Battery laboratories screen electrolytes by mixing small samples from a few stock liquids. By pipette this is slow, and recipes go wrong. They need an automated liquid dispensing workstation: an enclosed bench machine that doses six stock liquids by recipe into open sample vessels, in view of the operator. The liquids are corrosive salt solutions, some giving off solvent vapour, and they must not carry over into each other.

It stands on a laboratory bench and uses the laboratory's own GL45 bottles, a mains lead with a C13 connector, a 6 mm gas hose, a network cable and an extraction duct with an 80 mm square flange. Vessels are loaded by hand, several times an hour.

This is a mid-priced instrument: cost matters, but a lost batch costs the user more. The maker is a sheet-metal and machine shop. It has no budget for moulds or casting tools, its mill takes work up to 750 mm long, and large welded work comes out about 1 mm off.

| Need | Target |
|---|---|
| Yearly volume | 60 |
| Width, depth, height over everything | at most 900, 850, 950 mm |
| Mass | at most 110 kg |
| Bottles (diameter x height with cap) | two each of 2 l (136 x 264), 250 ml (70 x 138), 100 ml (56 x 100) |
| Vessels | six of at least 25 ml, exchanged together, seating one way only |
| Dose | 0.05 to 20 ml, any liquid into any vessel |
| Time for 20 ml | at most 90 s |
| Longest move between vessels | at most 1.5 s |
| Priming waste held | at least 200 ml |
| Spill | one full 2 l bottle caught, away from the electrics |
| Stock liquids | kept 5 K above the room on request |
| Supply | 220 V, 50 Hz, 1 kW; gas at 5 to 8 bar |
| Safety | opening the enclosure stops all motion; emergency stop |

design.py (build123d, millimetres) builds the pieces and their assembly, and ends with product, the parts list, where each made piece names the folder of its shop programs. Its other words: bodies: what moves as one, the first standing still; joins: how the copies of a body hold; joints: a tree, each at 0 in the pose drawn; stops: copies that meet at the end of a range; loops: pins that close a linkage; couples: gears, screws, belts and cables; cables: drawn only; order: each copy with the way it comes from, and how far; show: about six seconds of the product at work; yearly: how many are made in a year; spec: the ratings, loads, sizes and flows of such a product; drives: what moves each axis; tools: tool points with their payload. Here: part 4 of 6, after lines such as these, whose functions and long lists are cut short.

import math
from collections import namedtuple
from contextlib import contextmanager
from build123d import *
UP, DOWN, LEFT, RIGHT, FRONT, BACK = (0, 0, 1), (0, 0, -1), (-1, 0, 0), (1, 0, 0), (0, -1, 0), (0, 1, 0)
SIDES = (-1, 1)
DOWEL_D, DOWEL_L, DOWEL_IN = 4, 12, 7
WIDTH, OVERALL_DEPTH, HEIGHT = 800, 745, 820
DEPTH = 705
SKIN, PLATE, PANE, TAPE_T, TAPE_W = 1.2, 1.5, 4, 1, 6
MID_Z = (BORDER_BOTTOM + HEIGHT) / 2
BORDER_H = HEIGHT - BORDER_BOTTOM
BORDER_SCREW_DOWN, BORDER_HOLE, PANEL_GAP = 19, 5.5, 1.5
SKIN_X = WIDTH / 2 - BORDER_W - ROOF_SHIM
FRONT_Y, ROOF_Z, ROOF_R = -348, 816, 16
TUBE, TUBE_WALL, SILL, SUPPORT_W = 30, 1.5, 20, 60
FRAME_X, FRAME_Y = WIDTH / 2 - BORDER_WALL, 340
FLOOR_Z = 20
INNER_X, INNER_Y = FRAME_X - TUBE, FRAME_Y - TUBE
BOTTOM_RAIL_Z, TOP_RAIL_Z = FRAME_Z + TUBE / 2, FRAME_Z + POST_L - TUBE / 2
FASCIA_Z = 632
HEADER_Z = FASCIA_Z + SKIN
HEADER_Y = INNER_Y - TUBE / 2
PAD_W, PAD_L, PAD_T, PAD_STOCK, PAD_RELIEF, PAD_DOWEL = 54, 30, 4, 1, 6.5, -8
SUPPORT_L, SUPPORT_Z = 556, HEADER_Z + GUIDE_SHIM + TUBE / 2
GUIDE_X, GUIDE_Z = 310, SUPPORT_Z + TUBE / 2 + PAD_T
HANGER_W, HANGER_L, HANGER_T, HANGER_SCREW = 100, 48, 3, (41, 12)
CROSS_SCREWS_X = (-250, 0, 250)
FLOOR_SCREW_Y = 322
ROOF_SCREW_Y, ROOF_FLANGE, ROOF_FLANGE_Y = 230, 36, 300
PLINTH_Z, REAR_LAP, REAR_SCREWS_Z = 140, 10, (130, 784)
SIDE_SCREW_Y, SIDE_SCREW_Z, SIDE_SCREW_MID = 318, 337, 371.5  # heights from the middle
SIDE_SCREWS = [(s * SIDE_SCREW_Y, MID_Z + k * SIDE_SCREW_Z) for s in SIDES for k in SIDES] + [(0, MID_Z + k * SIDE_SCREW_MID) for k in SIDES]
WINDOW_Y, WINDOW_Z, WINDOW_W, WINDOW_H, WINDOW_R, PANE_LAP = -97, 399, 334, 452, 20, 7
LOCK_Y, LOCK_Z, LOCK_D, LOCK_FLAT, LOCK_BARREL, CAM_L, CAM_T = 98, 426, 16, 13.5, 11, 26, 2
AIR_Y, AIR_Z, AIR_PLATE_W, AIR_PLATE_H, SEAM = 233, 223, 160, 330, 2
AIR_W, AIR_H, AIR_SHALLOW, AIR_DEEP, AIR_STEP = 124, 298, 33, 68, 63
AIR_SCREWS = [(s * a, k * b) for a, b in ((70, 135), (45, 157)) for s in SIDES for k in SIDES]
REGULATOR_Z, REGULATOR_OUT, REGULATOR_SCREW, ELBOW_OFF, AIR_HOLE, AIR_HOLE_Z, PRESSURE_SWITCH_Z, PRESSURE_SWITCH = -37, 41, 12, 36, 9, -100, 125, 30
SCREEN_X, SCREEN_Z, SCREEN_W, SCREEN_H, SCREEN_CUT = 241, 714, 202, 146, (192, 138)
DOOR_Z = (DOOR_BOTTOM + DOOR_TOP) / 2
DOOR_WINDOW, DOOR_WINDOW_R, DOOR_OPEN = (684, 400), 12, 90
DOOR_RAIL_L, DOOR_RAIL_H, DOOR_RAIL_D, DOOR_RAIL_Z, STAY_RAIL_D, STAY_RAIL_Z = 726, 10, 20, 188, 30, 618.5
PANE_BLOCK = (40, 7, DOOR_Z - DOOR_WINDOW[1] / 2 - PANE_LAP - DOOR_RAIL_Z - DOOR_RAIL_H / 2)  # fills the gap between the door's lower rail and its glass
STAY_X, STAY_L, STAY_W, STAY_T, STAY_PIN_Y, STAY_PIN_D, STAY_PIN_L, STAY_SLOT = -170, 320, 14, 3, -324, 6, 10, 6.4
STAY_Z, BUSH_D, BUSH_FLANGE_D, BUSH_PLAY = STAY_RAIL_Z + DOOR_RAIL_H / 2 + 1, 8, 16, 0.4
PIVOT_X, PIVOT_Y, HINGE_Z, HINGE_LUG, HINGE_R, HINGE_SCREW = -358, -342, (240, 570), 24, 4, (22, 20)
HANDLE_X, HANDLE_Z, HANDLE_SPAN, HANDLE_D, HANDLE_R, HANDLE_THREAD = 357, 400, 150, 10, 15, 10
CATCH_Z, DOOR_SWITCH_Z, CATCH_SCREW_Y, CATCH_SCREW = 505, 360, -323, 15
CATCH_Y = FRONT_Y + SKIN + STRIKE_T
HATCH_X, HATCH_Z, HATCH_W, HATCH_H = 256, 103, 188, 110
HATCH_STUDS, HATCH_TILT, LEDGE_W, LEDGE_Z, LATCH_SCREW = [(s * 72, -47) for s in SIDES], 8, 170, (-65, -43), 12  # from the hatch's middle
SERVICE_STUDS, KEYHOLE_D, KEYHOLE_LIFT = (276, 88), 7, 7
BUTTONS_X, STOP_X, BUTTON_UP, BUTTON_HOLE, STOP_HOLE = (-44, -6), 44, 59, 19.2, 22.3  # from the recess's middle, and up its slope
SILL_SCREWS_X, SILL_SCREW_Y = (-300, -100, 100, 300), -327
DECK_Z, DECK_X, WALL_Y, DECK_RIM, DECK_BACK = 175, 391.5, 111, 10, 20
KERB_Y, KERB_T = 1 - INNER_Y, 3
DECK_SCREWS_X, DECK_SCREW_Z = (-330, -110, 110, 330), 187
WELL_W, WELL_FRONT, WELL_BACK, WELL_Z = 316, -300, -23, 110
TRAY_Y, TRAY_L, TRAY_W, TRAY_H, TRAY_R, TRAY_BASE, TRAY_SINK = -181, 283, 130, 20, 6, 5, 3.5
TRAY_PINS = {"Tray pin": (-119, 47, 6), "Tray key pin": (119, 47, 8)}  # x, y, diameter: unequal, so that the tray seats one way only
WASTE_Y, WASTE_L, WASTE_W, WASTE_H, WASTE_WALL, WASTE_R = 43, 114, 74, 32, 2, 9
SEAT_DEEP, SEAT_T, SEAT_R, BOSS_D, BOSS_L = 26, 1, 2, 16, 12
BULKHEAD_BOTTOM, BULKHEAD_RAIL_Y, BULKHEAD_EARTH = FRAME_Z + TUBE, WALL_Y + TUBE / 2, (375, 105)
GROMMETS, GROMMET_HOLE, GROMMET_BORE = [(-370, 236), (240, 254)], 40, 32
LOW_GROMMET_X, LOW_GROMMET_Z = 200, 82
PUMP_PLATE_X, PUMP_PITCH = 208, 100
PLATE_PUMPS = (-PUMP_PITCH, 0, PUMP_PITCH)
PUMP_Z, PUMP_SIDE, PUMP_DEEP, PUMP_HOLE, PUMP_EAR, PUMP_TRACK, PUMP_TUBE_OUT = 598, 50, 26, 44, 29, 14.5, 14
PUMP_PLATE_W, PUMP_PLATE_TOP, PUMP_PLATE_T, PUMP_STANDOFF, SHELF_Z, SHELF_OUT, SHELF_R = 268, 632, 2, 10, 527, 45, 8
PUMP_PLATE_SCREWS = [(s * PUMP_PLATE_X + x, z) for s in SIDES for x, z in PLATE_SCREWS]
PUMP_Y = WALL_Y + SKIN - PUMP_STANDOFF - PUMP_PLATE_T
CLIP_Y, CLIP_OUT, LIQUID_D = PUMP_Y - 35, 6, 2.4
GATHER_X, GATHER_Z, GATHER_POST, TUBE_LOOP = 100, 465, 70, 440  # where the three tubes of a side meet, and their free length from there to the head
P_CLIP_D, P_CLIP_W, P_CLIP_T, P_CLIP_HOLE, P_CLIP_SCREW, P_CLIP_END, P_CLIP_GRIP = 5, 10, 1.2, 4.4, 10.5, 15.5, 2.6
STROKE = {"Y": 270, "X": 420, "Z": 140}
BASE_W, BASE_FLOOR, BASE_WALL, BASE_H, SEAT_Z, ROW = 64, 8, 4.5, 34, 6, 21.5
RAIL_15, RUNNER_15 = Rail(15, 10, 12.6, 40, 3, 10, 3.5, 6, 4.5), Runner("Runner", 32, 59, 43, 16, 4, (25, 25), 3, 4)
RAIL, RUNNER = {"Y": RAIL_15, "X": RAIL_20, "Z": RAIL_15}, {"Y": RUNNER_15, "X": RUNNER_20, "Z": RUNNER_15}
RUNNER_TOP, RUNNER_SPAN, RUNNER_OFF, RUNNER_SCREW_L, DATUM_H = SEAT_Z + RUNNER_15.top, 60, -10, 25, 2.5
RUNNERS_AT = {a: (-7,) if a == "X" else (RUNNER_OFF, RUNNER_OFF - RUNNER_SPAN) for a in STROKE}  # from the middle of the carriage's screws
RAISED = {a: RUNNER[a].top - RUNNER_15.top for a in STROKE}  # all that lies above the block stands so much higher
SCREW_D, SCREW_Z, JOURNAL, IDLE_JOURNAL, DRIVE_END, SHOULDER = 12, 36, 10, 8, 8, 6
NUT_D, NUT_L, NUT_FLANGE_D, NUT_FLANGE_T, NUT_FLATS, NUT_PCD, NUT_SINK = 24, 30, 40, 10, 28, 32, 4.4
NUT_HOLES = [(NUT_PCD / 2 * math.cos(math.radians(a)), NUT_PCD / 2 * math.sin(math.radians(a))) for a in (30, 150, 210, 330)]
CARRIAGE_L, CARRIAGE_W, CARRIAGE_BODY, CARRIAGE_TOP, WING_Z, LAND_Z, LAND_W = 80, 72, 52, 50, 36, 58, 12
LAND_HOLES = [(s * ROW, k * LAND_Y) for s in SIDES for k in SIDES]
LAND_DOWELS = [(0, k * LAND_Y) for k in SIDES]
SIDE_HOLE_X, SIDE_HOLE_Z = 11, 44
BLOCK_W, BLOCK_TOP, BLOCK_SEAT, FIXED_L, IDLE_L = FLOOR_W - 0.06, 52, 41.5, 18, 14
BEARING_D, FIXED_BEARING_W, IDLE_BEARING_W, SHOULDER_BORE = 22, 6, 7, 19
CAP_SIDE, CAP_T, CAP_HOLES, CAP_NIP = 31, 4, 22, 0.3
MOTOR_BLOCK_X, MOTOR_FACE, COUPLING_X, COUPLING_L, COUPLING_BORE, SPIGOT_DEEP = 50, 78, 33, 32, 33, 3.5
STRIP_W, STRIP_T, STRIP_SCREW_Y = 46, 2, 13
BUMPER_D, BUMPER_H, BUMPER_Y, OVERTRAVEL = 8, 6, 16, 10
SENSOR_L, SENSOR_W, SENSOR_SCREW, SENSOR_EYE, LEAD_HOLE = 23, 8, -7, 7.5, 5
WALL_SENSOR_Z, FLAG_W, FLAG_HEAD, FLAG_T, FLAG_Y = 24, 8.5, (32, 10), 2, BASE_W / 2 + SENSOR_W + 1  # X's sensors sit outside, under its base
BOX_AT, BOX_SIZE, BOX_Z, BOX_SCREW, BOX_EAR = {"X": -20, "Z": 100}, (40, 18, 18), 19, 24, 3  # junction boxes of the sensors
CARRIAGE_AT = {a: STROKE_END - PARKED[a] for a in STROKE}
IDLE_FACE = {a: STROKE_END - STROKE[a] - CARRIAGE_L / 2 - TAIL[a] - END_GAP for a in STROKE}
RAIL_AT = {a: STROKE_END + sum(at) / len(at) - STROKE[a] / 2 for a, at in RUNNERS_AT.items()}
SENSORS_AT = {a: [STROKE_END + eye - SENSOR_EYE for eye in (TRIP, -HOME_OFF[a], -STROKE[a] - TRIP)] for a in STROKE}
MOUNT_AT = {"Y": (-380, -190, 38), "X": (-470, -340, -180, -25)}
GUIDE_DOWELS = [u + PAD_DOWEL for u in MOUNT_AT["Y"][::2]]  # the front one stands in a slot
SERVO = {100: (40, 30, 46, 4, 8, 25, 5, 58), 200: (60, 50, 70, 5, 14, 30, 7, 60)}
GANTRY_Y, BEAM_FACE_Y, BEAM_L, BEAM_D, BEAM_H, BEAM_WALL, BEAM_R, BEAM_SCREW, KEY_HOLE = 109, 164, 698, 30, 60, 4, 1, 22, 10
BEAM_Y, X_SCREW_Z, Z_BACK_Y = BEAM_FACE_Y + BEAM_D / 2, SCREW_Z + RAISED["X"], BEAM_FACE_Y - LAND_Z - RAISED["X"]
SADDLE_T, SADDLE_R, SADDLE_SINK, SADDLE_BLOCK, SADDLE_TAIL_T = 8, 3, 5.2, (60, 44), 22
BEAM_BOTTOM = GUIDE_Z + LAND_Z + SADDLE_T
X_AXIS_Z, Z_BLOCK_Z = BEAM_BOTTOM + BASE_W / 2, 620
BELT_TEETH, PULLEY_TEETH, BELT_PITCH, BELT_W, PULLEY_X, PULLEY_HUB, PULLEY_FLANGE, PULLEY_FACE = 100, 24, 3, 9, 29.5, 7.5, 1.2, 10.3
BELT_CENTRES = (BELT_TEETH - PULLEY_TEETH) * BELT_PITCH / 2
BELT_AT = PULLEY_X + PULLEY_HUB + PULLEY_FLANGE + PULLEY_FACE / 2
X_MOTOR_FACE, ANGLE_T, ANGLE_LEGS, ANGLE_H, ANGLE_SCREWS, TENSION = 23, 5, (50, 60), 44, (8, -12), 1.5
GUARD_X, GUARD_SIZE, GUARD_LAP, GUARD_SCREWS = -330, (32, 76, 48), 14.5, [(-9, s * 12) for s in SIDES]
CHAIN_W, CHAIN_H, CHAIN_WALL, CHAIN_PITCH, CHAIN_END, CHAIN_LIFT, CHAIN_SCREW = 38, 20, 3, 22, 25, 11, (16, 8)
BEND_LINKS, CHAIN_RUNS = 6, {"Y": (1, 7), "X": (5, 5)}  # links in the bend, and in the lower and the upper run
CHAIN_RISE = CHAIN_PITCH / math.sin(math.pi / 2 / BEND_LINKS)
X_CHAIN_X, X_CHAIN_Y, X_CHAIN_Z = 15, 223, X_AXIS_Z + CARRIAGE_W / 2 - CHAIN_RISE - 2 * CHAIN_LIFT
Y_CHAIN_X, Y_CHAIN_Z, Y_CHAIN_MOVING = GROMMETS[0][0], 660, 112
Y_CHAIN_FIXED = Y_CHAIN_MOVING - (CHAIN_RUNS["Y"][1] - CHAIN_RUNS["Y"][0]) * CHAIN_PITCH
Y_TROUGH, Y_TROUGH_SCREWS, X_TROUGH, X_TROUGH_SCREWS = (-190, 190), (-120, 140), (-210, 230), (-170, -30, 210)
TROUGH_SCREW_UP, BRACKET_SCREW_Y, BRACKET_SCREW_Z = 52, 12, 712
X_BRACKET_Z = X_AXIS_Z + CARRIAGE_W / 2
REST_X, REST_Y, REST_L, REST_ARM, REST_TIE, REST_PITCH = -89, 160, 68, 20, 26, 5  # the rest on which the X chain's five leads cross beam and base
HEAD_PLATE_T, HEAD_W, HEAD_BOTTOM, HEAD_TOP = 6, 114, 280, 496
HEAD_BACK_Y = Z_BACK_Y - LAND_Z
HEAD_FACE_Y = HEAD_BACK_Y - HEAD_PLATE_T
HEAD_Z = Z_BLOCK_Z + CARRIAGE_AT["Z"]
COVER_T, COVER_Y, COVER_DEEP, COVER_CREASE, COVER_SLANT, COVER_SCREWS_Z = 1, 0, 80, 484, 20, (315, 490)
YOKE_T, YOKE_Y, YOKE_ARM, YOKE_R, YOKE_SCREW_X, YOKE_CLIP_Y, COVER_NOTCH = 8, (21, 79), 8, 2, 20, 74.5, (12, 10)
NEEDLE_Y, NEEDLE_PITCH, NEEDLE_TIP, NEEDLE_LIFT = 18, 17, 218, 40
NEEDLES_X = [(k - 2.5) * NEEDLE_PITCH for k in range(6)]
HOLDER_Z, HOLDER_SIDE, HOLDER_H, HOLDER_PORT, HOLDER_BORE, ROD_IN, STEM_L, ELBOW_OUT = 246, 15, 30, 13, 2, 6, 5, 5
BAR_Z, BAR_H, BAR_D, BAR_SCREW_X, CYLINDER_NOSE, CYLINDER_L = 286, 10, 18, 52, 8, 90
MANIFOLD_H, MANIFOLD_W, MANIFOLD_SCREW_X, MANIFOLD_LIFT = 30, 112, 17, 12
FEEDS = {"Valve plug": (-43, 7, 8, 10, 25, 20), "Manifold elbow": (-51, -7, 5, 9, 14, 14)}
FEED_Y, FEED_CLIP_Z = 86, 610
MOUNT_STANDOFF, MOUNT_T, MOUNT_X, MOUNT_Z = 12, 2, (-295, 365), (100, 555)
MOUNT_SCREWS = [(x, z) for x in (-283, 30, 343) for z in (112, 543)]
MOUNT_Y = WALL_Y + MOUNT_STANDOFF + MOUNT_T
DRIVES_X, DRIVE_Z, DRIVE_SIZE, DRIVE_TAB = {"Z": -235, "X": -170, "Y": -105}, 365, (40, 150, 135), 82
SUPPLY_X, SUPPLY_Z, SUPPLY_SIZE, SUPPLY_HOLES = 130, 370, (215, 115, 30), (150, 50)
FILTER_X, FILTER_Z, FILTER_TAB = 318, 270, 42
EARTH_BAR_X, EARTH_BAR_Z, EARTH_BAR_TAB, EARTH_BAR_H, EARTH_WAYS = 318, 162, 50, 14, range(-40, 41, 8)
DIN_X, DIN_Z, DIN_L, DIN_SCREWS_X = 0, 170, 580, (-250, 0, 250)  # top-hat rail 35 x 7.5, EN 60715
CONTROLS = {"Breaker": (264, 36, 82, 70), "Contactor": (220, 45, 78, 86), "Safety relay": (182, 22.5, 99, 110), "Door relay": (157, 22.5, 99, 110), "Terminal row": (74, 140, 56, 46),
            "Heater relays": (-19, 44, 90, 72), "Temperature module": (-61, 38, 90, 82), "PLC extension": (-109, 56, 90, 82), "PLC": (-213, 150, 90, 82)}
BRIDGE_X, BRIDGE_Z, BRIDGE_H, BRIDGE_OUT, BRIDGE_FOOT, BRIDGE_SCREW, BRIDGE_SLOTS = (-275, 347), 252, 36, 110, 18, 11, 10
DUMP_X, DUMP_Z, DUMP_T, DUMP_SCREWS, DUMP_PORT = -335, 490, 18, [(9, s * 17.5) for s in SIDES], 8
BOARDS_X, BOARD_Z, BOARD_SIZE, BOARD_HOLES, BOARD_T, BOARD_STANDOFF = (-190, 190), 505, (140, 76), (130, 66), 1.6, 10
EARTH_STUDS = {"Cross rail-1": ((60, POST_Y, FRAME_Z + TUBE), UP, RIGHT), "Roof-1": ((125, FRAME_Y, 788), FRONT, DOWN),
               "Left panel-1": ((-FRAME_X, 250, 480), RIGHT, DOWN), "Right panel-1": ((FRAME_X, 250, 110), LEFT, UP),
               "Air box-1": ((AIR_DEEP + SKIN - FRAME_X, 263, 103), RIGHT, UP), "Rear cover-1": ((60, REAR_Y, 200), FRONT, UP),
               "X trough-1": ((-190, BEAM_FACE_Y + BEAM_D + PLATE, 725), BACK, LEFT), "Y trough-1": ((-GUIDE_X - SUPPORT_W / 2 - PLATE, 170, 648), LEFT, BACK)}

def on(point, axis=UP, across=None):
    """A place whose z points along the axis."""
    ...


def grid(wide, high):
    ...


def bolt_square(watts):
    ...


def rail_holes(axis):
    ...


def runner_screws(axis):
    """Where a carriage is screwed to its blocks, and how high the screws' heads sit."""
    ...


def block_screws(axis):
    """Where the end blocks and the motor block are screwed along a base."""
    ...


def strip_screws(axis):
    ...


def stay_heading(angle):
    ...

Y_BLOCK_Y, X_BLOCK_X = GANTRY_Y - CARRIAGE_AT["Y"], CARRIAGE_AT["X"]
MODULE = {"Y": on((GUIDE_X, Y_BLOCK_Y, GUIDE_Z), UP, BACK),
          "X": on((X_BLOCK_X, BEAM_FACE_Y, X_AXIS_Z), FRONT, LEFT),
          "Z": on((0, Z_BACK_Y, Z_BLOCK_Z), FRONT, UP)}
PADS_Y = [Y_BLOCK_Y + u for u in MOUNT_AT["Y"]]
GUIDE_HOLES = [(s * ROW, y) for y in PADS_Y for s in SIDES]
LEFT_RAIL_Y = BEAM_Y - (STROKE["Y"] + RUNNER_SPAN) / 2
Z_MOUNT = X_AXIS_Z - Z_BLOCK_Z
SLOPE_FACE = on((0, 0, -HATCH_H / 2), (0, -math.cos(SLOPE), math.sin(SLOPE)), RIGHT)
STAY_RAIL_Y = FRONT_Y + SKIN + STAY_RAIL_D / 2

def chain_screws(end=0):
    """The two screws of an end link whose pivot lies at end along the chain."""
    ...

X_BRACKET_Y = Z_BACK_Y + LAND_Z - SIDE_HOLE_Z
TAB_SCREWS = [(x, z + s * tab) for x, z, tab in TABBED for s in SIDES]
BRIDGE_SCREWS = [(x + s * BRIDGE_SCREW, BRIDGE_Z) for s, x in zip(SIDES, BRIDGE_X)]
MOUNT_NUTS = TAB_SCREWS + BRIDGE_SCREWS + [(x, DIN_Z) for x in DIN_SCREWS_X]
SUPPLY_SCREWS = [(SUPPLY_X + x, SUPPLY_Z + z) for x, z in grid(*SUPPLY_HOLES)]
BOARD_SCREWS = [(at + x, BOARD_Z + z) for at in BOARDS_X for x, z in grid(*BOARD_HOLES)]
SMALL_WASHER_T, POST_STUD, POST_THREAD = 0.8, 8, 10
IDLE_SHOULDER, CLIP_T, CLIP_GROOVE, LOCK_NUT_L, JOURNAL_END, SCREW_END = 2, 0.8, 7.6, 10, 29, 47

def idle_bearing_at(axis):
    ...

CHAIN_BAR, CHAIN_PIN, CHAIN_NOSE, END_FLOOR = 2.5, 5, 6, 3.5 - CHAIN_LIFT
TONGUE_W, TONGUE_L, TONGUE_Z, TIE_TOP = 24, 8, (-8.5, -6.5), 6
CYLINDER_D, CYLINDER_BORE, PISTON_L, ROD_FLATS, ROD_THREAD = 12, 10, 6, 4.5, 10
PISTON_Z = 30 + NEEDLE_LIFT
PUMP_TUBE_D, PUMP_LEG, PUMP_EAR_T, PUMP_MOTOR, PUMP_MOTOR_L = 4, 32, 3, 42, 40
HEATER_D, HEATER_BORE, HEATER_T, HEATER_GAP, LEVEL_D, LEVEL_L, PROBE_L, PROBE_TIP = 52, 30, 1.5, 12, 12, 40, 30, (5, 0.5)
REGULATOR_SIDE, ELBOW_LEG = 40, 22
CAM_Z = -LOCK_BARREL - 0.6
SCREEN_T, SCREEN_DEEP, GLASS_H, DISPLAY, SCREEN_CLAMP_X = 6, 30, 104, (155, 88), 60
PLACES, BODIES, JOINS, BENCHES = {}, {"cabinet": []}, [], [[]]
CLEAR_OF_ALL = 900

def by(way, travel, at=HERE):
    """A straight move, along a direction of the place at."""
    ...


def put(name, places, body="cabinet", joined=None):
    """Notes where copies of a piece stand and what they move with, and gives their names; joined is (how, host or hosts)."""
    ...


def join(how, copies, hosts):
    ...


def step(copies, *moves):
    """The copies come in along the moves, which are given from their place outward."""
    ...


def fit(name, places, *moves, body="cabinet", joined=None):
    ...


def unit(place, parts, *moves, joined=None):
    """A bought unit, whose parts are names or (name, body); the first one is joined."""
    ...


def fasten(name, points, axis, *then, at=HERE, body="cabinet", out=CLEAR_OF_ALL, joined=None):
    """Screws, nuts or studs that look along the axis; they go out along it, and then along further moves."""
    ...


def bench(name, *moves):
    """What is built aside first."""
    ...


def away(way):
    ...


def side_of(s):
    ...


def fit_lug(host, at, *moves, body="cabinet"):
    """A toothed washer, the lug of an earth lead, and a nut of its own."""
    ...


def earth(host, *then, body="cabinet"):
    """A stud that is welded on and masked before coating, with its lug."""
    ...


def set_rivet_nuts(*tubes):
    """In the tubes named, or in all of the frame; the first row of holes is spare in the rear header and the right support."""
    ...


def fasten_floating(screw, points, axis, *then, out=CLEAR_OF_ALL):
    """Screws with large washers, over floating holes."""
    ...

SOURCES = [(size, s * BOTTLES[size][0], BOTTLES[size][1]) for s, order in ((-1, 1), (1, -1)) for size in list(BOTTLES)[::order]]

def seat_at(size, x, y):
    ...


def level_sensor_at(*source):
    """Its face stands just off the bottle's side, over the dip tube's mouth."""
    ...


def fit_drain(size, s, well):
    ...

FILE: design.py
def fit_deck():
    places, eyes = [seat_at(*source) for source in SOURCES], [level_sensor_at(*source) for source in SOURCES]
    probes = [at * on((0, 0, 0), DOWN, RIGHT) for at in places]
    with bench("deck", by(UP, 4), by(BACK, TUBE + 2), away(RIGHT)):
        deck = fit("Deck", [Pos(0, 0, DECK_Z)])
        fasten("Clinch nut M4", [(x, WALL_Y - PLATE, DECK_SCREW_Z) for x in DECK_SCREWS_X], FRONT, joined=("press", deck))
        well = fit("Well", [Pos(0, (WELL_FRONT + WELL_BACK) / 2, WELL_Z - PLATE)], away(DOWN), joined=("weld", deck))
        fit("Waste plate", [Pos(0, WASTE_Y, DECK_Z - 2 * PLATE)], away(DOWN), joined=("weld", deck))
        fit("Deck kerb", [on((0, KERB_Y, DECK_Z + DECK_RIM / 2), BACK, RIGHT)], away(UP), joined=("weld", deck))
        for name, (x, y, _) in TRAY_PINS.items():
            fit(name, [Pos(x, TRAY_Y + y, WELL_Z)], away(UP), joined=("weld", well))
        drains, seats = [fit_drain(size, math.copysign(1, x), well)[0] for size, x, _ in SOURCES], []
        for (size, *_), at, eye, probe in zip(SOURCES, places, eyes, probes):
            seats += fit(f"{size} seat", [at], away(UP), joined=("weld", deck))
            fit("Sensor socket", [eye], by(UP, 10, eye), away(DOWN), joined=("weld", seats[-1:]))
            fit("Sensor socket", [probe * Pos(0, 0, SEAT_T)], away(DOWN), joined=("weld", seats[-1:]))
        join("weld", drains, seats)
        for seat, probe in zip(seats, probes):
            fit("Heater", [probe * Pos(0, 0, SEAT_T)], by(DOWN, BOSS_L + 1), by(LEFT, 16, probe), away(DOWN), joined=("glue", [seat]))
        for eye in eyes:  # all sensors go in with thread sealant
            fit("Level sensor", [eye], by(UP, BOSS_L + 1, eye), away(DOWN))
            fit("Sensor nut M12", [eye * Pos(0, 0, BOSS_L)], by(UP, LEVEL_L - BOSS_L + 2, eye), away(DOWN))
        fit("Temperature sensor", probes, away(DOWN))
        fit("Sensor nut M12", [probe * Pos(0, 0, SEAT_T + BOSS_L) for probe in probes], away(DOWN))


DUMP_VALVE = on((DUMP_X, WALL_Y + BOARD_STANDOFF, DUMP_Z), BACK, LEFT)


def fit_bulkhead():
    with bench("bulkhead", away(LEFT)):
        wall = fit("Bulkhead", [Pos(0, WALL_Y, 0)])
        fit("Standoff M4x10", [on((x, WALL_Y + SKIN, z), FRONT) for x, z in PUMP_PLATE_SCREWS], away(BACK), joined=("press", wall))
        fit("Standoff M4x12", [on((x, WALL_Y, z), BACK) for x, z in MOUNT_SCREWS], away(FRONT), joined=("press", wall))
        fit("Standoff M3x10", [DUMP_VALVE * Pos(x, y, -BOARD_STANDOFF) for x, y in DUMP_SCREWS], away(FRONT), joined=("press", wall))
        fasten("Clinch nut M3", [(SKIN - FRAME_X, AIR_Y + y, AIR_Z + z) for y, z in AIR_SCREWS], RIGHT, away(BACK), out=20, joined=("press", wall))
        fasten("Clinch nut M4", [(s * (GATHER_X + P_CLIP_SCREW), WALL_Y + SKIN, GATHER_Z) for s in SIDES], BACK, joined=("press", wall))
        stud = on((BULKHEAD_EARTH[0], WALL_Y, BULKHEAD_EARTH[1]), BACK, UP)
        fit("Earth stud", [stud], away(FRONT), joined=("press", wall))
        fit_lug(wall[0], stud * Pos(0, 0, SKIN), away(BACK))
        fasten("Grommet", [(s * LOW_GROMMET_X, WALL_Y + SKIN, LOW_GROMMET_Z) for s in SIDES], BACK)
    for y, z, way in ((BULKHEAD_RAIL_Y, BULKHEAD_BOTTOM + SKIN, UP), (HEADER_Y, FASCIA_Z, DOWN)):
        fasten_floating("Button screw M4x12", [(x, y, z) for x in CROSS_SCREWS_X], way, away(BACK), out=120)
    fasten("Button screw M4x6", [(x, WALL_Y + SKIN, DECK_SCREW_Z) for x in DECK_SCREWS_X], BACK)
    fit("Grommet", [Pos(x, y, HEADER_Z) for x, y in GROMMETS], away(UP))
    fit("Dump valve", [DUMP_VALVE], away(BACK))
    fasten("Cap screw M3x25", [(x, y, DUMP_T) for x, y in DUMP_SCREWS], UP, at=DUMP_VALVE)


GATHER = {s: on((s * GATHER_X, WALL_Y - GATHER_POST, GATHER_Z), FRONT, side_of(s)) for s in SIDES}
YOKE_CLIP = {s: on((s * HEAD_W / 2, YOKE_CLIP_Y + P_CLIP_SCREW, HEAD_TOP + YOKE_T / 2), side_of(s), FRONT) for s in SIDES}


def fit_p_clip(at, body="cabinet"):
    fit("P-clip", [at], by(UP, CLEAR_OF_ALL, at), body=body)
    for name, z in (("Washer M4", P_CLIP_GRIP), ("Button screw M4x12", P_CLIP_GRIP + SMALL_WASHER_T)):
        fasten(name, [(P_CLIP_SCREW, 0, z)], UP, at=at, body=body)


def fit_pumps():
    for s, name, first in ((-1, "left", 1), (1, "right", 4)):
        pumps = [s * PUMP_PLATE_X + x for x in PLATE_PUMPS]
        with bench(f"{name} pumps", by(FRONT, 60), by(DOWN, 60), away(FRONT)):
            plate = fit("Pump plate", [Pos(s * PUMP_PLATE_X, PUMP_Y, 0)])
            ears = [(x, PUMP_Z + k * PUMP_EAR) for x in pumps for k in SIDES]
            fasten("Clinch nut M3", [(x, PUMP_Y + PUMP_PLATE_T, z) for x, z in ears], BACK, joined=("press", plate))
            for k, x in enumerate(pumps, first):
                hose = unit(on((x, PUMP_Y, PUMP_Z), FRONT, RIGHT), ["Pump head", "Pump motor", "Pump tube", ("Pump rotor", f"pump {k}")], away(FRONT))[2:3]
                fit("Union", [Pos(x + leg * PUMP_TRACK, PUMP_Y - PUMP_TUBE_OUT, PUMP_Z - PUMP_LEG) for leg in SIDES], by(DOWN, 8), away(FRONT), joined=("press", hose))
            fasten("Button screw M3x8", [(x, PUMP_Y - PUMP_EAR_T, z) for x, z in ears], FRONT)
            fit("Tube clip", [on((x - s * PUMP_TRACK, CLIP_Y, SHELF_Z), UP, FRONT) for x in pumps], away(UP), joined=("glue", plate))
    fasten("Button screw M4x8", [(x, PUMP_Y, z) for x, z in PUMP_PLATE_SCREWS], FRONT)
    for at in GATHER.values():
        fit("Tube post", [at * Pos(P_CLIP_SCREW, 0, -GATHER_POST)], away(FRONT))
        fit_p_clip(at)


CARRIES = {"Y": ("cabinet", "gantry"), "X": ("gantry", "cross slide"), "Z": ("cross slide", "head")}
UPPER = {a: MODULE[a] * Pos(0, 0, RAISED[a]) for a in STROKE}  # the frame of what lies above the rail's blocks
CARRIAGE = {a: UPPER[a] * Pos(CARRIAGE_AT[a], 0, 0) for a in STROKE}
SENSORS = {a: [MODULE[a] * (on((u, BASE_W / 2, WALL_SENSOR_Z), BACK, RIGHT) if a == "X" else Pos(u, ROW, BASE_FLOOR)) for u in SENSORS_AT[a]] for a in STROKE}
SENSOR_BOX = {a: MODULE[a] * on((u, BASE_W / 2, BOX_Z), BACK, RIGHT) for a, u in BOX_AT.items()}
MADE = {}  # the copies of each axis that joints and drives name


def shaft_at(axis, u):
    return UPPER[axis] * on((u, 0, SCREW_Z), RIGHT, BACK)


def fit_rail(axis, at, runners_x, fixed, moving):
    """at is the middle of the rail's underside."""
    size = RAIL[axis]
    fit(f"{axis} rail", [at], by(UP, 100, at), body=fixed)
    fasten(f"Cap screw M{size.screw}x{size.screw_l}", [(x, 0, size.high - size.sink) for x in rail_holes(axis)], UP, at=at, body=fixed)
    for x in runners_x:
        fit(RUNNER[axis].name, [at * Pos(x, 0, 0)], by(LEFT, CLEAR_OF_ALL, at), body=moving)


def build_module(axis):
    at, upper, car, (fixed, moving), turning = MODULE[axis], UPPER[axis], CARRIAGE[axis], CARRIES[axis], f"{axis} screw"
    up, inward, outward = by(UP, 100, at), by(LEFT, CLEAR_OF_ALL, at), by(RIGHT, CLEAR_OF_ALL, at)
    idle, nut_face, made = IDLE_FACE[axis], CARRIAGE_AT[axis] + CARRIAGE_L / 2, MADE.setdefault(axis, {})
    fit(f"{axis} base", [at], body=fixed)
    if axis != "X":
        fasten("Lead grommet", [(u, BASE_W / 2, BASE_FLOOR + SENSOR_W / 2) for u in SENSORS_AT[axis]], BACK, at=at, body=fixed)
    if axis in BOX_AT:
        box = SENSOR_BOX[axis]
        fit("Sensor box", [box], by(UP, 100, box), body=fixed)
        fasten("Button screw M3x6", [(s * BOX_SCREW, 0, BOX_EAR) for s in SIDES], UP, at=box, body=fixed)
    fit_rail(axis, at * Pos(RAIL_AT[axis], 0, SEAT_Z), [CARRIAGE_AT[axis] + x - RAIL_AT[axis] for x in RUNNERS_AT[axis]], fixed, moving)
    off = by(UP, 100, SENSORS[axis][0])
    fit("Axis sensor", SENSORS[axis], off, body=fixed)
    fit("Cap screw M3x10", [sensor * Pos(SENSOR_SCREW, 0, SENSOR_W - 3) for sensor in SENSORS[axis]], off, body=fixed)
    with bench(f"{axis} carriage", up):
        made["carriage"] = fit("X carriage" if axis == "X" else "Carriage", [car], body=moving)
        if axis == "X":
            flag = car * on((0, FLAG_Y, SIDE_HOLE_Z), BACK, LEFT)
            fit("X flag", [flag], off, body=moving)
            fasten("Button screw M3x8", [(s * SIDE_HOLE_X, 0, FLAG_T) for s in SIDES], UP, at=flag, body=moving)
        else:
            fasten("Cap screw M5x12", [(0, ROW, RUNNER_TOP)], DOWN, at=car, body=moving)  # its head is the dog, and passes 1 over the sensors
        fasten("Dowel", [(x, y, LAND_Z - DOWEL_IN) for x, y in LAND_DOWELS], UP, at=car, body=moving, joined=("press", made["carriage"]))
    screws, heads = runner_screws(axis)
    fasten(f"Cap screw M{RUNNER[axis].screw}x{RUNNER_SCREW_L}", [(x, y, heads) for x, y in screws], UP, at=car, body=moving)
    made["screw"] = step(put(f"{axis} ball screw", [shaft_at(axis, 0)], turning) + put(f"{axis} ball nut", [shaft_at(axis, nut_face)], moving), outward)
    fasten("Cap screw M4x16", [(nut_face + NUT_FLANGE_T - NUT_SINK, y, SCREW_Z + z) for y, z in NUT_HOLES], RIGHT, at=upper, body=moving)
    for name, u, way, move in (("Fixed block", 0, LEFT, outward), ("Idle block", idle, RIGHT, inward)):
        with bench(f"{axis} {name.lower()}", move):
            housing = fit(f"X {name.lower()}" if axis == "X" else name, [at * Pos(u, 0, 0)], body=fixed)
            made[name] = fasten("Bumper", [(u, s * BUMPER_Y, SCREW_Z) for s in SIDES], way, at=upper, body=fixed, joined=("glue", housing))
    fasten("Cap screw M4x40", [(u, s * ROW, BLOCK_SEAT) for u in block_screws(axis)[:2] for s in SIDES], UP, at=at, body=fixed)
    for k in range(2):
        unit(shaft_at(axis, SHOULDER + k * FIXED_BEARING_W), [("Thrust bearing outer", fixed), ("Thrust bearing inner", turning)], outward)
    fit("Bearing cap", [shaft_at(axis, FIXED_L)], outward, body=fixed)
    fasten("Cap screw M3x8", [(FIXED_L + CAP_T, y, SCREW_Z + z) for y, z in grid(CAP_HOLES, CAP_HOLES)], RIGHT, at=upper, body=fixed)
    fit("Lock nut", [shaft_at(axis, FIXED_L)], outward, body=turning)
    unit(shaft_at(axis, idle_bearing_at(axis)), [("Idle bearing outer", fixed), ("Idle bearing inner", turning)], inward)
    fit("Circlip", [shaft_at(axis, idle_bearing_at(axis) - CLIP_T)], inward, body=turning)
    if axis != "X":
        fit(f"{axis} motor block", [at * Pos(MOTOR_BLOCK_X, 0, 0)], up, body=fixed)
        fasten("Cap screw M4x40", [(block_screws(axis)[2], s * ROW, BLOCK_SEAT) for s in SIDES], UP, at=at, body=fixed)


def fit_strip(axis):
    at, fixed = UPPER[axis], CARRIES[axis][0]
    fit(f"{axis} strip", [at * Pos(0, 0, BLOCK_TOP)], by(UP, 40, at), body=fixed)
    fasten("Button screw M3x8", [(u, s * STRIP_SCREW_Y, BLOCK_TOP + STRIP_T) for u in strip_screws(axis) for s in SIDES], UP, at=at, body=fixed)


def fit_motor(axis, watts):
    """In line with the screw; the coupling is clamped on the motor first, and on the screw through the gap in front of the motor block."""
    at, fixed, turning = MODULE[axis], CARRIES[axis][0], f"{axis} screw"
    face = at * on((MOTOR_FACE, 0, SCREW_Z), LEFT, FRONT)
    with bench(f"{axis} motor", by(RIGHT, CLEAR_OF_ALL, at)):
        motor = MADE[axis]["motor"] = unit(face, [(f"{axis} motor", fixed), (f"{axis} motor rotor", turning)])
        coupling = fit(f"{axis} coupling", [shaft_at(axis, COUPLING_X)], by(LEFT, 100, at), body=turning, joined=("clamp", motor[1:]))
    join("clamp", coupling, MADE[axis]["screw"][:1])
    screws = [(x, y, -SERVO[watts][6]) for x, y in grid(bolt_square(watts), bolt_square(watts))]
    fasten("Cap screw M5x16" if watts == 200 else "Cap screw M4x12", screws, DOWN, at=face, body=fixed)


def hang_supports():
    """The right one is levelled and tightened first; the left one is tightened last, while the gantry is run from end to end, which sets its rail parallel."""
    for s, name in ((-1, "left"), (1, "right")):
        hangers = [on((s * GUIDE_X, k * (HEADER_Y - HANGER_SCREW[1]), SUPPORT_Z + TUBE / 2), UP, side_of(k)) for k in SIDES]
        screws = [(s * GUIDE_X + x, y) for x, y in grid(2 * HANGER_SCREW[0], 2 * HEADER_Y)]
        fit("Guide shim", [on((x, y, HEADER_Z + TUBE), UP, side_of(math.copysign(1, s * GUIDE_X - x))) for x, y in screws], away(UP))
        with bench(f"{name} support", away(UP)):
            support = fit("Guide support", [Pos(s * GUIDE_X, 0, SUPPORT_Z)])
            fit("Guide hanger", hangers, away(UP), joined=("weld", support))
            pads = fit("Guide pad", [Pos(s * GUIDE_X, y, GUIDE_Z - PAD_T) for y in PADS_Y], away(UP), joined=("weld", support))
            set_rivet_nuts(*support)
            fasten("Dowel", [(s * GUIDE_X, Y_BLOCK_Y + u, GUIDE_Z - DOWEL_IN) for u in GUIDE_DOWELS], UP, joined=("press", pads[::2]))
        fasten_floating("Cap screw M5x16", [(x, y, SUPPORT_Z + TUBE / 2 + HANGER_T) for x, y in screws], UP)


def fit_y_axis():
    with bench("Y module", by(UP, 20), by(LEFT, 60), away(UP)):
        build_module("Y")
    fasten("Cap screw M4x10", [(GUIDE_X + x, y, GUIDE_Z + BASE_FLOOR - 4.4) for x, y in GUIDE_HOLES], UP)
    fit_strip("Y")
    fit_motor("Y", 200)
    fit("Saddle", [CARRIAGE["Y"] * Pos(0, 0, LAND_Z)], away(UP), body="gantry")
    fasten("Cap screw M5x12", [(x, y, LAND_Z + SADDLE_T - SADDLE_SINK) for x, y in LAND_HOLES], UP, at=CARRIAGE["Y"], body="gantry")
    bed, runners = on((-GUIDE_X, 0, GUIDE_Z), UP, BACK), (BEAM_Y, BEAM_Y - RUNNER_SPAN)
    with bench("plain guide", away(UP)):
        fit("Rail bed", [bed])
        fit_rail("Y", bed * Pos(LEFT_RAIL_Y, 0, SEAT_Z), [y - LEFT_RAIL_Y for y in runners], "cabinet", "gantry")
    fasten("Cap screw M4x10", [(x - GUIDE_X, y, GUIDE_Z + BASE_FLOOR - 4.4) for x, y in GUIDE_HOLES], UP)
    runner_top = GUIDE_Z + RUNNER_TOP
    fit("Saddle block", [Pos(-GUIDE_X, BEAM_Y, runner_top)], away(UP), body="gantry")
    fasten("Cap screw M3x25", [(x - GUIDE_X, at + y, runner_top + SADDLE_TAIL_T) for at in runners for x, y in grid(*RUNNER_15.holes)], UP, body="gantry")


X_MOTOR_Z = X_SCREW_Z - BELT_CENTRES
X_MOTOR = MODULE["X"] * on((X_MOTOR_FACE, 0, X_MOTOR_Z), RIGHT, FRONT)


def fit_x_axis():
    at, made = MODULE["X"], MADE.setdefault("X", {})
    with bench("X axis", away(UP)):
        fit("Beam", [Pos(0, BEAM_Y, BEAM_BOTTOM + BEAM_H / 2)], body="gantry")
        with bench("X module", away(FRONT)):
            build_module("X")
        fasten("Cap screw M4x8", [(u, s * ROW, BASE_FLOOR - 4.4) for u in MOUNT_AT["X"] for s in SIDES], UP, at=at, body="gantry")
        fit_strip("X")
        fit("Motor angle", [at * Pos(X_MOTOR_FACE, 0, -BEAM_D)], away(BACK), body="gantry")
        fasten("Cap screw M4x10", [(u, 0, -BEAM_D - ANGLE_T) for u in ANGLE_SCREWS], DOWN, at=at, body="gantry")
        made["motor"] = unit(X_MOTOR, [("X motor", "gantry"), ("X motor rotor", "X motor")], away(RIGHT))
        corners = grid(bolt_square(100), bolt_square(100))
        fasten("Cap screw M4x16", [(x, y, -SERVO[100][6]) for x, y in corners], DOWN, at=X_MOTOR, body="gantry")
        fasten("Nyloc nut M4", [(x, y, ANGLE_T) for x, y in corners], UP, at=X_MOTOR, body="gantry")
        made["pulleys"] = []
        for w, body in ((X_SCREW_Z, "X screw"), (X_MOTOR_Z, "X motor")):
            made["pulleys"] += fit("Pulley", [at * on((PULLEY_X, 0, w), RIGHT, FRONT)], away(LEFT), body=body)
            fasten("Set screw M4x4", [(PULLEY_X + PULLEY_HUB / 2, -DRIVE_END / 2 - 4, w)], FRONT, at=at, body=body)
        made["belt"] = put("Belt", [at * on((BELT_AT, 0, X_MOTOR_Z), RIGHT, UP)], "gantry")
        BENCHES[-1].append({"put": made["belt"], "in_place": "threaded"})
        for s in SIDES:
            guard = on((GUARD_X, BEAM_Y + s * BEAM_D / 2, X_AXIS_Z), (0, 0, -s), RIGHT)
            fit("Belt guard", [guard], away((0, s, 0)), body="gantry")
            fasten("Button screw M3x6", [(x, -COVER_T, z) for x, z in GUARD_SCREWS], FRONT, at=guard, body="gantry")
    fasten("Cap screw M5x12", [(s * GUIDE_X + k * BEAM_SCREW, BEAM_Y, BEAM_BOTTOM + BEAM_WALL) for s in SIDES for k in SIDES], UP, body="gantry")


def feed_at(name):
    x, up, *_ = FEEDS[name]
    return on((x, HEAD_FACE_Y, HEAD_Z + up), BACK, DOWN)

def fit_z_axis():
    with bench("Z module", by(FRONT, 100), away(UP)):
        build_module("Z")
        fit_strip("Z")
        fit("Feed clip", [on((-BASE_W / 2, FEED_Y, FEED_CLIP_Z), LEFT, UP)], away(LEFT), body="cross slide", joined=("glue", ["Z base-1"]))
    fasten("Cap screw M5x16", [(Z_MOUNT + y, x, BASE_FLOOR) for x, y in LAND_HOLES], UP, at=MODULE["Z"], body="cross slide")
    fit_motor("Z", 100)
    with bench("head", away(FRONT)):
        plate = on((0, HEAD_BACK_Y, HEAD_Z), FRONT, RIGHT)
        fit("Head plate", [plate], body="head")
        fit("Tube yoke", [Pos(0, 0, HEAD_TOP)], away(UP), body="head")
        fasten("Button screw M3x16", [(s * YOKE_SCREW_X, HEAD_FACE_Y + HEAD_PLATE_T / 2, HEAD_TOP + YOKE_T) for s in SIDES], UP, body="head")
        for at in YOKE_CLIP.values():
            fit_p_clip(at, "head")
        with bench("needle row", away(FRONT)):
            fit("Cylinder bar", [Pos(0, NEEDLE_Y, BAR_Z)], body="head")
            for k, x in enumerate(NEEDLES_X, 1):
                lift, holder, shoulder = f"needle {k}", Pos(x, NEEDLE_Y, HOLDER_Z), Pos(x, NEEDLE_Y, BAR_Z + BAR_H)
                cylinder = unit(shoulder, [("Cylinder", "head"), ("Piston", lift)], away(UP))
                fit("Reed switch", [shoulder * Pos(0, 0, PISTON_Z + PISTON_L / 2)], away(UP), body="head", joined=("clamp", cylinder[:1]))
                fit("Throttle", [shoulder * Pos(0, 0, CYLINDER_L)], away(UP), body="head")
                fit("Thin nut M4", [holder * on((0, 0, HOLDER_H), UP, RIGHT)], away(DOWN), body=lift)  # locks the holder square
                fit("Needle holder", [holder], away(DOWN), body=lift)
                fit("Elbow", [holder * on((0, -HOLDER_SIDE / 2, HOLDER_PORT), FRONT, RIGHT)], away(FRONT), body=lift)
                unit(holder, [("Needle hub", lift), ("Needle", lift)], away(DOWN))
        fasten("Cap screw M4x12", [(s * BAR_SCREW_X, HEAD_BACK_Y, BAR_Z + BAR_H / 2) for s in SIDES], BACK, body="head")
        with bench("valves", by(UP, MANIFOLD_LIFT), away(FRONT)):  # lowered on to the six air stubs
            fit("Valve manifold", [on((0, HEAD_FACE_Y, HEAD_Z), FRONT, RIGHT)], body="head")
            for name in list(FEEDS)[::-1]:
                fit(name, [feed_at(name)], away(BACK), body="head")
        fasten("Cap screw M3x16", [(s * MANIFOLD_SCREW_X, HEAD_FACE_Y - 13, HEAD_Z) for s in SIDES], FRONT, body="head")
    fasten("Cap screw M5x16", [(y, x, HEAD_PLATE_T) for x, y in LAND_HOLES], UP, at=plate, body="head")
    fit("Head cover", [Pos(0, COVER_Y, HEAD_BOTTOM)], away(FRONT), body="head")
    for s in SIDES:
        fasten("Button screw M3x6", [(s * (HEAD_W / 2 + COVER_T), HEAD_FACE_Y + HEAD_PLATE_T / 2, z) for z in COVER_SCREWS_Z], side_of(s), body="head")


CHAIN = {"Y": on((Y_CHAIN_X, Y_CHAIN_FIXED, Y_CHAIN_Z + CHAIN_LIFT), UP, FRONT), "X": Pos(X_CHAIN_X, X_CHAIN_Y, X_CHAIN_Z + CHAIN_LIFT)}
CHAIN_TAIL = {"Y": CHAIN["Y"] * Pos(Y_CHAIN_FIXED - Y_CHAIN_MOVING, 0, CHAIN_RISE), "X": CHAIN["X"] * on((0, 0, CHAIN_RISE), DOWN, RIGHT)}


def headings(axis, moved=0):
    """The angle of each link of a drag chain, with its axis so far toward the motor; the bend rolls at half that speed."""
    start = CHAIN_RUNS[axis][0] - moved / 2 / CHAIN_PITCH

    def turned_until(k):
        past = max(k - start, 0)
        return 180 * (past ** 2 / (2 * BEND_LINKS) if past < BEND_LINKS else past - BEND_LINKS / 2)

    return [turned_until(k + 1) - turned_until(k) for k in range(sum(CHAIN_RUNS[axis]) + BEND_LINKS)]


def chain_links(axis):
    pin, places = Vector(), []
    for angle in headings(axis):
        places.append(CHAIN[axis] * Location(pin, (0, -angle, 0)))
        pin += Vector(CHAIN_PITCH, 0, 0).rotate(Axis.Y, -angle)
    return {f"{axis} link {k}": place for k, place in enumerate(places, 1)}


LINKS = {a: chain_links(a) for a in CHAIN}


def fit_chain_end(name, place, axis, moving, way, sheet=PLATE):
    """A trough or bracket comes in with its end link screwed on."""
    end, body = (CHAIN_TAIL if moving else CHAIN)[axis], CARRIES[axis][moving]
    with bench(name.lower(), away(way)):
        carrier = fit(name, [place], body=body)
        if carrier[0] in EARTH_STUDS:
            earth(carrier, body=body)
        anchor = fit("Chain moving end" if moving else "Chain fixed end", [end], by(UP, 100, end), body=body)
        fasten("Countersunk screw M3x10", [(x, y, END_FLOOR) for x, y in chain_screws()], UP, at=end, body=body)
        fasten("Flange nut M3", [(x, y, -CHAIN_LIFT - sheet) for x, y in chain_screws()], DOWN, at=end, body=body)
    BENCHES[-1].append({"put": put("Cable tie", [end * Pos(-CHAIN_END - TONGUE_L / 2, 0, 0)], body, ("tie", anchor)), "in_place": "tied"})


def fit_chains():
    side, top = -GUIDE_X - SUPPORT_W / 2 - PLATE, X_BRACKET_Z
    fit_chain_end("X trough", Pos(0, X_CHAIN_Y, X_CHAIN_Z), "X", False, BACK)
    fasten("Button screw M4x8", [(x, BEAM_FACE_Y + BEAM_D + PLATE, X_CHAIN_Z + TROUGH_SCREW_UP) for x in X_TROUGH_SCREWS], BACK, body="gantry")
    fit_chain_end("X chain bracket", Pos(0, X_CHAIN_Y, top), "X", True, UP, STRIP_T)
    fasten("Button screw M3x8", [(s * SIDE_HOLE_X, X_BRACKET_Y, top + STRIP_T) for s in SIDES], UP, body="cross slide")
    ties = [on((REST_X, REST_Y + s * REST_TIE, top), UP, BACK) for s in SIDES]
    BENCHES[-1].append({"put": put("Rest tie", ties, "cross slide", ("tie", ["X chain bracket-1"])), "in_place": "tied"})
    fit_chain_end("Y trough", Pos(Y_CHAIN_X, 0, Y_CHAIN_Z), "Y", False, LEFT)
    fasten("Button screw M4x10", [(side, y, SUPPORT_Z) for y in Y_TROUGH_SCREWS], LEFT)
    fit_chain_end("Y chain bracket", Pos(Y_CHAIN_X, 0, Y_CHAIN_Z + CHAIN_RISE), "Y", True, LEFT)
    fasten("Button screw M4x8", [(side, BEAM_Y + s * BRACKET_SCREW_Y, BRACKET_SCREW_Z) for s in SIDES], LEFT, body="gantry")
    for axis in CHAIN:
        links = [put("Chain link", [place], body)[0] for body, place in LINKS[axis].items()]
        BENCHES[-1] += [{"put": links[k::2], "in_place": "opened"} for k in range(2)]  # each link is sprung over the pins of the next


def on_plate(x, z, out=0):
    """A place on the mounting plate, looking toward the rear cover."""
    return on((x, MOUNT_Y + out, z), BACK, LEFT)


def fit_electrics():
    inside = MOUNT_Y - MOUNT_T
    with bench("mounting plate", by(BACK, 40), by(UP, 70), away(BACK)):
        plate = fit("Mounting plate", [on((0, MOUNT_Y, 0), FRONT, RIGHT)])
        fasten("Clinch nut M4", [(x, inside, z) for x, z in MOUNT_NUTS], FRONT, joined=("press", plate))
        fit("Standoff M3x10", [on((x, inside, z), BACK) for x, z in BOARD_SCREWS], away(FRONT), joined=("press", plate))
        fit("Power supply", [on((SUPPLY_X, MOUNT_Y, SUPPLY_Z), BACK, RIGHT)], away(BACK))
        fasten("Button screw M4x6", [(x, inside, z) for x, z in SUPPLY_SCREWS], FRONT)
        fit("Servo drive", [on_plate(x, DRIVE_Z) for x in DRIVES_X.values()], away(BACK))
        fit("Mains filter", [on_plate(FILTER_X, FILTER_Z)], away(BACK))
        fit("Earth bar", [on_plate(EARTH_BAR_X, EARTH_BAR_Z)], away(BACK))
        fasten("Button screw M4x8", [(x, MOUNT_Y + 2, z) for x, z in TAB_SCREWS], BACK)
        rail = fit("Top-hat rail", [on((DIN_X, MOUNT_Y, DIN_Z), BACK, RIGHT)], away(BACK))
        fasten("Button screw M4x6", [(x, MOUNT_Y + 1, DIN_Z) for x in DIN_SCREWS_X], BACK)
        for name, (x, *_) in CONTROLS.items():
            fit(name, [on_plate(x, DIN_Z)], away(LEFT), joined=("clamp", rail))
        fit("Pump board", [on_plate(x, BOARD_Z, BOARD_STANDOFF - MOUNT_T) for x in BOARDS_X], away(BACK))
        fasten("Button screw M3x6", [(x, inside + BOARD_STANDOFF + BOARD_T, z) for x, z in BOARD_SCREWS], BACK)
        fit("Loom bridge", [Pos(0, MOUNT_Y, BRIDGE_Z)], away(BACK))
        fasten("Button screw M4x8", [(x, MOUNT_Y + PLATE, z) for x, z in BRIDGE_SCREWS], BACK)
    fasten("Button screw M4x8", [(x, MOUNT_Y, z) for x, z in MOUNT_SCREWS if z > PLINTH_Z], BACK)
    fasten("Button screw M4x8", [(x, MOUNT_Y, z) for x, z in MOUNT_SCREWS if z < PLINTH_Z], BACK, by(BACK, 100), by(UP, 80), away(BACK), out=20)


SCREEN = on((SCREEN_X, FRONT_Y, SCREEN_Z), FRONT, RIGHT)
BUTTON_PANEL = Pos(HATCH_X, FRONT_Y + SKIN, HATCH_Z)


def button_at(x):
    return BUTTON_PANEL * SLOPE_FACE * Pos(x, BUTTON_UP)


def fit_front():
    back = FRONT_Y + SKIN
    with bench("lower fascia", away(FRONT)):
        fascia = fit("Lower fascia", [Pos(0, FRONT_Y, 0)])
        panel = fit("Button panel", [BUTTON_PANEL], away(BACK), joined=("weld", fascia))
        for s, x in ((-1, -HATCH_W / 2 - SKIN), (1, HATCH_W / 2)):
            fit("Button cheek", [BUTTON_PANEL * on((x, 0, 0), RIGHT, BACK)], away(side_of(s)), joined=("weld", panel))
        fit("Hatch back", [on((-HATCH_X, back + SKIN, HATCH_Z), FRONT, RIGHT)], away(BACK), joined=("weld", fascia))
        out, behind = by(UP, 100, SLOPE_FACE), by(DOWN, 100, SLOPE_FACE)
        for x, colour in zip(BUTTONS_X, ("White", "Green")):
            unit(button_at(x), [f"{colour} button", f"{colour} button cap"], out)
            fit("Panel nut M19", [button_at(x) * on((0, 0, -SKIN), DOWN)], behind)
        fit("Stop ring", [button_at(STOP_X)], out)
        unit(button_at(STOP_X), ["Stop button", "Stop button head"], out)
        fit("Panel nut M22", [button_at(STOP_X) * on((0, 0, -SKIN), DOWN)], behind)
        fit("Stop contacts", [button_at(STOP_X)], behind, joined=("clamp", ["Stop button-1"]))
    fasten("Button screw M4x12", [(x, SILL_SCREW_Y, DECK_Z + SKIN) for x in SILL_SCREWS_X], UP, away(FRONT), out=20)
    fasten("Button screw M4x10", [(x, -FLOOR_SCREW_Y, FLOOR_Z - SKIN) for x in CROSS_SCREWS_X], DOWN)
    with bench("roof", by(FRONT, 40), away(UP)):
        roof = fit("Roof", [Pos(0, 0, ROOF_Z)])
        fasten("Clinch nut M4", [(x, FRAME_Y, REAR_SCREWS_Z[1]) for x in CROSS_SCREWS_X], FRONT, away(DOWN), out=20, joined=("press", roof))
        earth(roof, away(DOWN))
        screen = unit(SCREEN, ["Touchscreen", "Touchscreen glass", "Touchscreen display"], away(FRONT))
        for way in (UP, DOWN):
            edge = [SCREEN * on((s * SCREEN_CLAMP_X, way[2] * (SCREEN_CUT[1] / 2 - 0.3), 0), UP, side_of(way[2])) for s in SIDES]
            fit("Screen clamp", edge, by(way, 3.5), by(BACK, 80), away(DOWN), joined=("clamp", screen[:1]))
    fasten("Button screw M4x10", [(x, -HEADER_Y, FASCIA_Z) for x in CROSS_SCREWS_X], DOWN, away(FRONT), out=20)
    for s in SIDES:
        for k in SIDES:
            y, out = k * ROOF_SCREW_Y, (by(DOWN, 35), away(side_of(s)))
            fit("Roof shim", [on((s * SKIN_X, y, TOP_RAIL_Z), side_of(s), UP)], *out)
            fasten_floating("Button screw M4x12", [(s * (SKIN_X - SKIN), y, TOP_RAIL_Z)], side_of(-s), *out, out=14)


def hang_covers():
    """Both come off by hand, from the front."""
    back = FRONT_Y + SKIN
    with bench("hatch", by(UP, 10), away(FRONT)):
        hatch = fit("Hatch", [on((-HATCH_X, back, HATCH_Z), FRONT, RIGHT)], joined=("magnet", ["Push latch-1"]))
        fasten("Hatch stud", [(x - HATCH_X, back, HATCH_Z + z) for x, z in HATCH_STUDS], BACK, joined=("weld", hatch))
    BENCHES[-1][-1]["turn"] = {"at": [-HATCH_X, back, HATCH_Z - HATCH_H / 2 + SEAM], "axis": RIGHT, "angle": HATCH_TILT}
    with bench("service cover", by(UP, KEYHOLE_LIFT), away(FRONT)):
        cover = fit("Service cover", [on((0, FRONT_Y, HATCH_Z), FRONT, RIGHT)], body="service cover")
        fasten("Cover stud", [(x, FRONT_Y, HATCH_Z + z) for x, z in grid(*SERVICE_STUDS)], BACK, body="service cover", joined=("weld", cover))


STAY = Location((STAY_X, -HEADER_Y, STAY_Z), (0, 0, stay_heading(0)))
STAY_PIN = STAY * Pos(STAY_L, 0, STAY_T - STAY_PIN_L)


def fit_door():
    back = FRONT_Y + SKIN
    with bench("door", away(FRONT)):
        door = fit("Door", [on((0, FRONT_Y, DOOR_Z), BACK, RIGHT)], body="door")
        for z in HINGE_Z:
            unit(Pos(PIVOT_X, PIVOT_Y, z), [("Hinge door leaf", "door"), "Hinge frame leaf"], away(BACK), joined=("weld", door))
        rails = fit("Door rail", [Pos(0, back + DOOR_RAIL_D / 2, DOOR_RAIL_Z)], away(BACK), body="door", joined=("weld", door))
        rails += fit("Stay rail", [Pos(0, STAY_RAIL_Y, STAY_RAIL_Z)], away(BACK), body="door", joined=("weld", door))
        join("weld", rails, fit("Strike bar", [Pos(HANDLE_X, back, HANDLE_Z)], away(BACK), body="door"))
        blocks = [Pos(s * DOOR_WINDOW[0] / 4, back + TAPE_T + PANE_BLOCK[1] / 2, DOOR_RAIL_Z + DOOR_RAIL_H / 2) for s in SIDES]
        fit("Pane block", blocks, away(BACK), body="door", joined=("glue", rails[:1]))
        tape = fit("Door tape", [on((0, back, DOOR_Z), BACK, RIGHT)], away(BACK), body="door", joined=("glue", door))
        fit("Door pane", [on((0, back + TAPE_T, DOOR_Z), BACK, RIGHT)], away(BACK), body="door", joined=("glue", tape))
        fit("Handle", [Pos(HANDLE_X, FRONT_Y, HANDLE_Z)], away(FRONT), body="door")
        fasten("Cap screw M4x25", [(HANDLE_X, CATCH_Y, HANDLE_Z + s * HANDLE_SPAN / 2) for s in SIDES], BACK, body="door")
        with bench("stay", away(UP)):
            arm = fit("Stay arm", [STAY], body="stay")
            fit("Stay pin", [STAY_PIN], away(DOWN), body="stay", joined=("weld", arm))
        fit("Stay bush", [STAY], away(UP))
    fasten("Button screw M4x12", [(3 - INNER_X, PIVOT_Y + HINGE_SCREW[0], z + s * HINGE_SCREW[1]) for z in HINGE_Z for s in SIDES], RIGHT, by(BACK, 60), away(LEFT), out=20)
    fasten_floating("Button screw M4x20", [STAY.position], DOWN, away(LEFT), out=25)


def fit_catches():
    for name, z in (("Magnet catch", CATCH_Z), ("Door switch", DOOR_SWITCH_Z)):
        fit(name, [on((INNER_X, CATCH_Y, z), LEFT, UP)], away(FRONT))
        fasten("Button screw M3x10", [(INNER_X - 3, CATCH_SCREW_Y, z + s * CATCH_SCREW) for s in SIDES], LEFT, away(FRONT), out=20)


AIR_BOX = Pos(-FRAME_X, AIR_Y, AIR_Z)
REGULATOR = AIR_BOX * Pos(AIR_DEEP - REGULATOR_OUT, 0, REGULATOR_Z)


def fit_sides():
    for s, name, face in ((-1, "Left", -FRAME_X - SKIN), (1, "Right", FRAME_X)):
        outer, out = s * (FRAME_X + SKIN), away(side_of(s))
        with bench(f"{name.lower()} side", by(FRONT, CAM_L - 4), out):
            panel = fit(f"{name} panel", [on((face, 0, 0), RIGHT, BACK)])
            earth(panel)
            shelf = WINDOW_Z - WINDOW_H / 2 - PANE_LAP - PANE_BLOCK[2]
            places = [on((s * FRAME_X, WINDOW_Y + k * WINDOW_W / 4, shelf), UP, (0, s, 0)) for k in SIDES]
            ledges = fit("Pane ledge", places, away(side_of(-s)), joined=("weld", panel))
            fit("Pane block", [place * Pos(0, TAPE_T + PANE_BLOCK[1] / 2, 0) for place in places], away(side_of(-s)), joined=("glue", ledges))
            window = on((s * FRAME_X, WINDOW_Y, WINDOW_Z), side_of(-s), BACK)
            tape = fit("Side tape", [window], away(side_of(-s)), joined=("glue", panel))
            fit("Side pane", [window * Pos(0, 0, TAPE_T)], away(side_of(-s)), joined=("glue", tape))
            lock = on((outer, LOCK_Y, LOCK_Z), side_of(s), BACK)
            unit(lock, ["Lock", ("Lock plug", f"{name.lower()} lock")], out)
            fit("Lock nut M16", [lock * on((0, 0, -SKIN), DOWN, BACK)], away(side_of(-s)))
            fit("Lock cam", [lock], away(side_of(-s)), body=f"{name.lower()} lock")
            fasten("Button screw M3x5", [(0, 0, CAM_Z - CAM_T)], DOWN, at=lock, body=f"{name.lower()} lock")
        fasten("Button screw M3x8", [(outer, y, z) for y, z in SIDE_SCREWS], side_of(s))
        with bench(f"{name.lower()} border", out):
            corners, lengths = [], []
            for a, b in ((1, 1), (-1, 1), (-1, -1), (1, -1)):
                hand, across = ("Right", (0, a, 0)) if s * a == b else ("Left", (0, 0, b))
                at = on((s * WIDTH / 2, a * DEPTH / 2, MID_Z + b * BORDER_H / 2), side_of(s), across)
                corners += fit(f"{hand}-hand corner", [at], *[out] * len(corners[:1]))
                name, at, way = ("Border rail", (0, MID_Z + b * BORDER_H / 2), (0, 0, b)) if a == b else ("Border upright", (a * DEPTH / 2, MID_Z), (0, a, 0))
                lengths += fit(name, [on((s * WIDTH / 2, *at), way, side_of(s))], out)
            join("weld", corners, lengths)
            join("weld", corners[1:] + corners[:1], lengths)
        fasten("Button screw M4x8", [(s * WIDTH / 2, y, MID_Z + z) for y, z in grid(2 * SIDE_SCREW_Y, BORDER_H - 2 * BORDER_SCREW_DOWN)], side_of(s))
    with bench("air recess", away(LEFT)):
        plate = fit("Air plate", [AIR_BOX * on((-SKIN, 0, 0), RIGHT, BACK)])
        box = fit("Air box", [AIR_BOX], away(RIGHT), joined=("weld", plate))
        join("weld", fit("Air cheek", [AIR_BOX * on((0, y, 0), FRONT, RIGHT) for y in (-AIR_W / 2, AIR_W / 2 + SKIN)], away(RIGHT), joined=("weld", box)), plate)
        earth(box)
        fasten("Air grommet", [(AIR_DEEP, -ELBOW_OFF, AIR_HOLE_Z)], LEFT, at=AIR_BOX)
        with bench("regulator", away(LEFT)):
            unit(REGULATOR, ["Regulator", "Regulator knob", "Regulator bowl", "Regulator gauge"])
            for s, across in ((-1, DOWN), (1, LEFT)):
                fit("Air elbow", [REGULATOR * on((0, s * REGULATOR_SIDE / 2, 0), (0, s, 0), across)], away((0, s, 0)))
        fasten("Button screw M4x8", [(AIR_DEEP + SKIN, s * REGULATOR_SCREW, REGULATOR_Z) for s in SIDES], RIGHT, at=AIR_BOX)
        switch = AIR_BOX * on((AIR_SHALLOW, 0, PRESSURE_SWITCH_Z), LEFT, FRONT)
        fit("Switch clip", [switch], away(RIGHT), joined=("clamp", fit("Pressure switch", [switch], away(LEFT))))
    fasten("Button screw M3x6", [(-SKIN, y, z) for y, z in AIR_SCREWS], LEFT, at=AIR_BOX)
